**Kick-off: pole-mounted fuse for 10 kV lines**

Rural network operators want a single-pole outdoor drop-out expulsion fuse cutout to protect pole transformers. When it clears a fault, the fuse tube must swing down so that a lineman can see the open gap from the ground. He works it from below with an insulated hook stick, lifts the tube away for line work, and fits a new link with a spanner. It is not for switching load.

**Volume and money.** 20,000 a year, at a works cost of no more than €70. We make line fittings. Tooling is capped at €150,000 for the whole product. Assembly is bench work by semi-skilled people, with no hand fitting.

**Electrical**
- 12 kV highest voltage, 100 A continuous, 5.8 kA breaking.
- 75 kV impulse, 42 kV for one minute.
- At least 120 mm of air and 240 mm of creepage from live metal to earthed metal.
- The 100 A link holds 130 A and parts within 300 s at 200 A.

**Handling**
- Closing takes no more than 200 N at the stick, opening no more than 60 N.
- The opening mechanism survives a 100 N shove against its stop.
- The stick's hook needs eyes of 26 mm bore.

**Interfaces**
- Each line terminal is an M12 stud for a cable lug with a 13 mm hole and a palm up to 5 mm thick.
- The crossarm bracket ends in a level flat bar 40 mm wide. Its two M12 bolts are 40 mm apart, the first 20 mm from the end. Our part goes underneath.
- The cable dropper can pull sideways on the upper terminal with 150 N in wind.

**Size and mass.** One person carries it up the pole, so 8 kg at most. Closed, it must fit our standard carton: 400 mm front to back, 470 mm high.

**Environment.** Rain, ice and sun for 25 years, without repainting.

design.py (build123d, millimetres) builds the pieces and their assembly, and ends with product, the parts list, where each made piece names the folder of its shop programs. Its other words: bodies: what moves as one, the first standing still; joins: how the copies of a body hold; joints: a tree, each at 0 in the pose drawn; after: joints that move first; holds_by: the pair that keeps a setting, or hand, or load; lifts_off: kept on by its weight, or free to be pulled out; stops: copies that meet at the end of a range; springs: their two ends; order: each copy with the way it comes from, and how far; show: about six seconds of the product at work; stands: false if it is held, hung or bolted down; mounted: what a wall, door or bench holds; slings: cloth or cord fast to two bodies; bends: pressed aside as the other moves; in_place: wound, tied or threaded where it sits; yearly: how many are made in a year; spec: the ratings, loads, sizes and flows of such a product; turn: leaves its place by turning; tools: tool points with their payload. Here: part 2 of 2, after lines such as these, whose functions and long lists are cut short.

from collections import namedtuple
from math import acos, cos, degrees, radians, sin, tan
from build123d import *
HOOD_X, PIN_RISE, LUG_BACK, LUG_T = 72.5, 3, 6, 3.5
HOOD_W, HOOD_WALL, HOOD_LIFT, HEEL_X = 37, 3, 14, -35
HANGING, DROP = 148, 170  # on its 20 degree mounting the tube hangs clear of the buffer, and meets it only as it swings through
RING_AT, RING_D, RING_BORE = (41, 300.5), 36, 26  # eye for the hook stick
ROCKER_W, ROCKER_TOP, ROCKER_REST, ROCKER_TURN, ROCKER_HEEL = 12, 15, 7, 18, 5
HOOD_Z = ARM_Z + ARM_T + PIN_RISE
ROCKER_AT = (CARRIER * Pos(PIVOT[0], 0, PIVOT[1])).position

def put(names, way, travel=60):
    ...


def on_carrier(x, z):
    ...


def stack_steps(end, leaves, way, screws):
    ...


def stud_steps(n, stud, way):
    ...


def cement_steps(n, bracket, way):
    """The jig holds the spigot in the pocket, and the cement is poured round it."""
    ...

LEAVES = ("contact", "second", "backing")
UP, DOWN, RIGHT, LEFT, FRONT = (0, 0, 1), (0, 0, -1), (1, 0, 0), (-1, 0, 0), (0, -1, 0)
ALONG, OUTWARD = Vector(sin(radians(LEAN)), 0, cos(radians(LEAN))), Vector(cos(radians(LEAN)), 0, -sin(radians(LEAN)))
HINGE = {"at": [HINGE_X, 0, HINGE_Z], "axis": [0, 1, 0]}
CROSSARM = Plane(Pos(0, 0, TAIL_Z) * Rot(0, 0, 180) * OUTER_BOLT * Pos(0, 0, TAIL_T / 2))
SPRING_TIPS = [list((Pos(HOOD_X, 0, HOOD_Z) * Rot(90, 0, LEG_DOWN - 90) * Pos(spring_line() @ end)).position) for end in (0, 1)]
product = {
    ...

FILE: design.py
    "bodies": {
        "frame": ["Insulator-1"],
        "hood": ["Hood-1", "Hood pin-1"],
        "carrier": ["Fuse tube-1", "Arc liner-1", "Lower ferrule-1", "Collar screw-1", "Upper ferrule-1", "Rocker pin-1", "Link washer-2",
                    "Link screw-2", "Upper link tail-1", "Lower link tail-1", "Fuse element-1", "Tin bead-1", "Crimp barrel-1", "Crimp barrel-2", "Link sleeve-1"],
        "rocker": ["Rocker-1", "Link washer-1", "Link screw-1"],
    },
    "joins": [
        ["Cement-1", "Insulator-1", "glue"], ["Cement-2", "Insulator-1", "glue"],  # keyed in the dovetail
        ["Upper bracket-1", "Cement-1", "glue"], ["Hinge bracket-1", "Cement-2", "glue"],  # spigots and heads are cast in
        ["Upper stud-1", "Cement-1", "glue"], ["Lower stud-1", "Cement-2", "glue"],
        ["Terminal washer-1", "Cement-1", "glue"], ["Terminal washer-2", "Cement-2", "glue"],
        ["Mounting tail-1", "Saddle-1", "weld"],  # MIG fillets above and below
        ["Buffer-1", "Hinge bracket-1", "snap"],
        ["Hood pin-1", "Hood-1", "stake"], ["Rocker pin-1", "Upper ferrule-1", "stake"],
        ["Arc liner-1", "Fuse tube-1", "glue"], ["Lower ferrule-1", "Fuse tube-1", "glue"], ["Upper ferrule-1", "Fuse tube-1", "glue"],
        ["Crimp barrel-1", "Fuse element-1", "crimp"], ["Crimp barrel-2", "Fuse element-1", "crimp"],
        ["Crimp barrel-1", "Upper link tail-1", "crimp"], ["Crimp barrel-2", "Lower link tail-1", "crimp"],
        ["Tin bead-1", "Fuse element-1", "solder"], ["Link sleeve-1", "Crimp barrel-1", "glue"],
        ["Upper link tail-1", "Link screw-1", "tie"], ["Lower link tail-1", "Link screw-2", "tie"],  # looped and clamped under the washer
    ],
    "joints": [
        {"name": "drop", "type": "hinge", "on": "frame", "moves": "carrier", **HINGE, "range": [0, DROP], "lifts_off": True,
         "after": {"lift": HOOD_LIFT}, "holds_by": ["Hood-1", "Rocker-1"]},
        # The rocker turns only once the link has parted, while the tube swings out its first 2 degrees
        {"name": "trip", "type": "hinge", "on": "carrier", "moves": "rocker", "at": list(ROCKER_AT), "axis": [0, -1, 0],
         "range": [0, ROCKER_TURN], "after": {"lift": HOOD_LIFT, "drop": 5}, "holds_by": ["Upper link tail-1", "Rocker-1"]},
        {"name": "lift", "type": "hinge", "on": "frame", "moves": "hood", "at": [HOOD_X, 0, HOOD_Z], "axis": [0, -1, 0], "range": [0, HOOD_LIFT]},
    ],
    "stops": [
        {"joint": "drop", "at": DROP, "between": ["Lower ferrule-1", "Buffer-1"]},  # the fall's 2.7 J squeeze the rubber 20 degrees further
        {"joint": "trip", "at": 0, "between": ["Rocker-1", "Upper ferrule-1"]},
        {"joint": "trip", "at": ROCKER_TURN, "between": ["Rocker-1", "Upper ferrule-1"]},
        {"joint": "lift", "at": 0, "between": ["Hood-1", "Upper bracket-1"]},
        {"joint": "lift", "at": HOOD_LIFT, "between": ["Hood-1", "Upper bracket-1"]},
    ],
    "springs": [{"copy": "Hood spring-1", "from": ["frame", SPRING_TIPS[0]], "to": ["hood", SPRING_TIPS[1]]}],
    "bends": [["Upper contact leaf-1", "Rocker-1"], ["Lower contact leaf-1", "Lower ferrule-1"]],
    "slings": [["Upper link tail-1", "carrier", "rocker"]],
    "order": [
        {"put": ["Insulator-1"]},
        {"group": "latch", "steps": [
            {"put": ["Upper bracket-1"]}, *stud_steps(1, "Upper stud-1", UP), *stack_steps("Upper", LEAVES[::-1], RIGHT, (1, 2))]},
        {"group": "hinge", "steps": [{"put": ["Hinge bracket-1"]}, *stud_steps(2, "Lower stud-1", DOWN), put("Buffer-1", RIGHT, 100),
                                     *stack_steps("Lower", LEAVES, UP, (3, 4))]},
        *cement_steps(2, "@hinge", DOWN), *cement_steps(1, "@latch", UP),
        {"group": "mount", "steps": [{"put": ["Saddle-1"]}, put("Mounting tail-1", LEFT)]},
        put("@mount", LEFT), put("Band-1", RIGHT), put("Band bolt-1, Band bolt-2", RIGHT),
        put("Band spring washer-1, Band spring washer-2", LEFT, 20), put("Band nut-1, Band nut-2", LEFT, 20),
        {"group": "link", "steps": [{"put": ["Fuse element-1"]}, put("Tin bead-1", ALONG), put("Crimp barrel-1", ALONG),
                                    put("Crimp barrel-2", -ALONG), put("Link sleeve-1", ALONG, 100)]},
        {"group": "carrier", "steps": [
            {"put": ["Arc liner-1"]}, {"put": ["Fuse tube-1"], "in_place": "wound"}, put("Upper ferrule-1", ALONG), put("Lower ferrule-1", -ALONG),
            put("Collar screw-1", OUTWARD), put("Rocker-1", ALONG), put("Rocker pin-1", FRONT), {"put": ["@link"], "path": [list(OUTWARD * 4.5), list(ALONG * 340)]},
            # The tails are crimped on at the bench and threaded with the element
            {"put": ["Upper link tail-1"], "in_place": "threaded"}, {"put": ["Lower link tail-1"], "in_place": "threaded"},
            put("Link washer-1", ALONG), put("Link screw-1", ALONG), put("Link washer-2", -ALONG), put("Link screw-2", -ALONG)]},
        {**put("@carrier", UP, 45), "turn": {**HINGE, "angle": HANGING}},  # hung in its hooks and swung up
        # The hood may as well be pinned first: the nose then lifts it
        {"put": ["Hood spring-1"], "path": [[0, 0, 2.7], [-14, 0, 0], [0, 0, 40]]}, put("Hood-1", UP), put("Hood pin-1", FRONT),
    ],
    "show": [
        {"move": {"trip": ROCKER_TURN, "drop": 1.8}, "seconds": 0.8},  # the link melts and the nose dips under the tongue
        {"move": {"drop": DROP}, "seconds": 1.2},
        {"move": {"drop": HANGING}, "seconds": 0.5},
        {"move": {"trip": 0}, "seconds": 0.8},  # a new link is drawn tight
        {"move": {"drop": 3.6}, "seconds": 1.8},
        {"move": {"drop": 1, "lift": 8.5}, "seconds": 0.5},  # the nose runs up the ramp
        {"move": {"drop": 0}, "seconds": 0.3},
        {"move": {"lift": 0}, "seconds": 0.3},
    ],
    "stands": False,
    "mounted": ["Mounting tail-1"],
    "spec": {
        "volts": 12000, "amps": 100, "hz": 50, "ka": 5.8, "bil_kv": 75, "watts_lost": 20, "grams": 6950,
        "mates": [["Upper stud-1", "stud M12"], ["Lower stud-1", "stud M12"], ["Mounting tail-1", "bar end 40", list(CROSSARM.origin), list(CROSSARM.z_dir)]],
        "loads": [{"on": "Upper ferrule-1", "newtons": 150, "way": [-1, 0, 0], "at": on_carrier(*RING_AT)},  # the hook stick, closing
                  {"joint": "lift", "newtons": 100},  # the hook stick under the beak, opening
                  {"on": "Upper stud-1", "newtons": 150, "way": [0, 1, 0]}],  # the line's dropper in the wind
        "swap": {"pull": [0, 0, 1], "grip": "Lower ferrule-1", "release": "lift", "live": True, "tools": True},  # by its lifting eye, as it hangs
    },
}
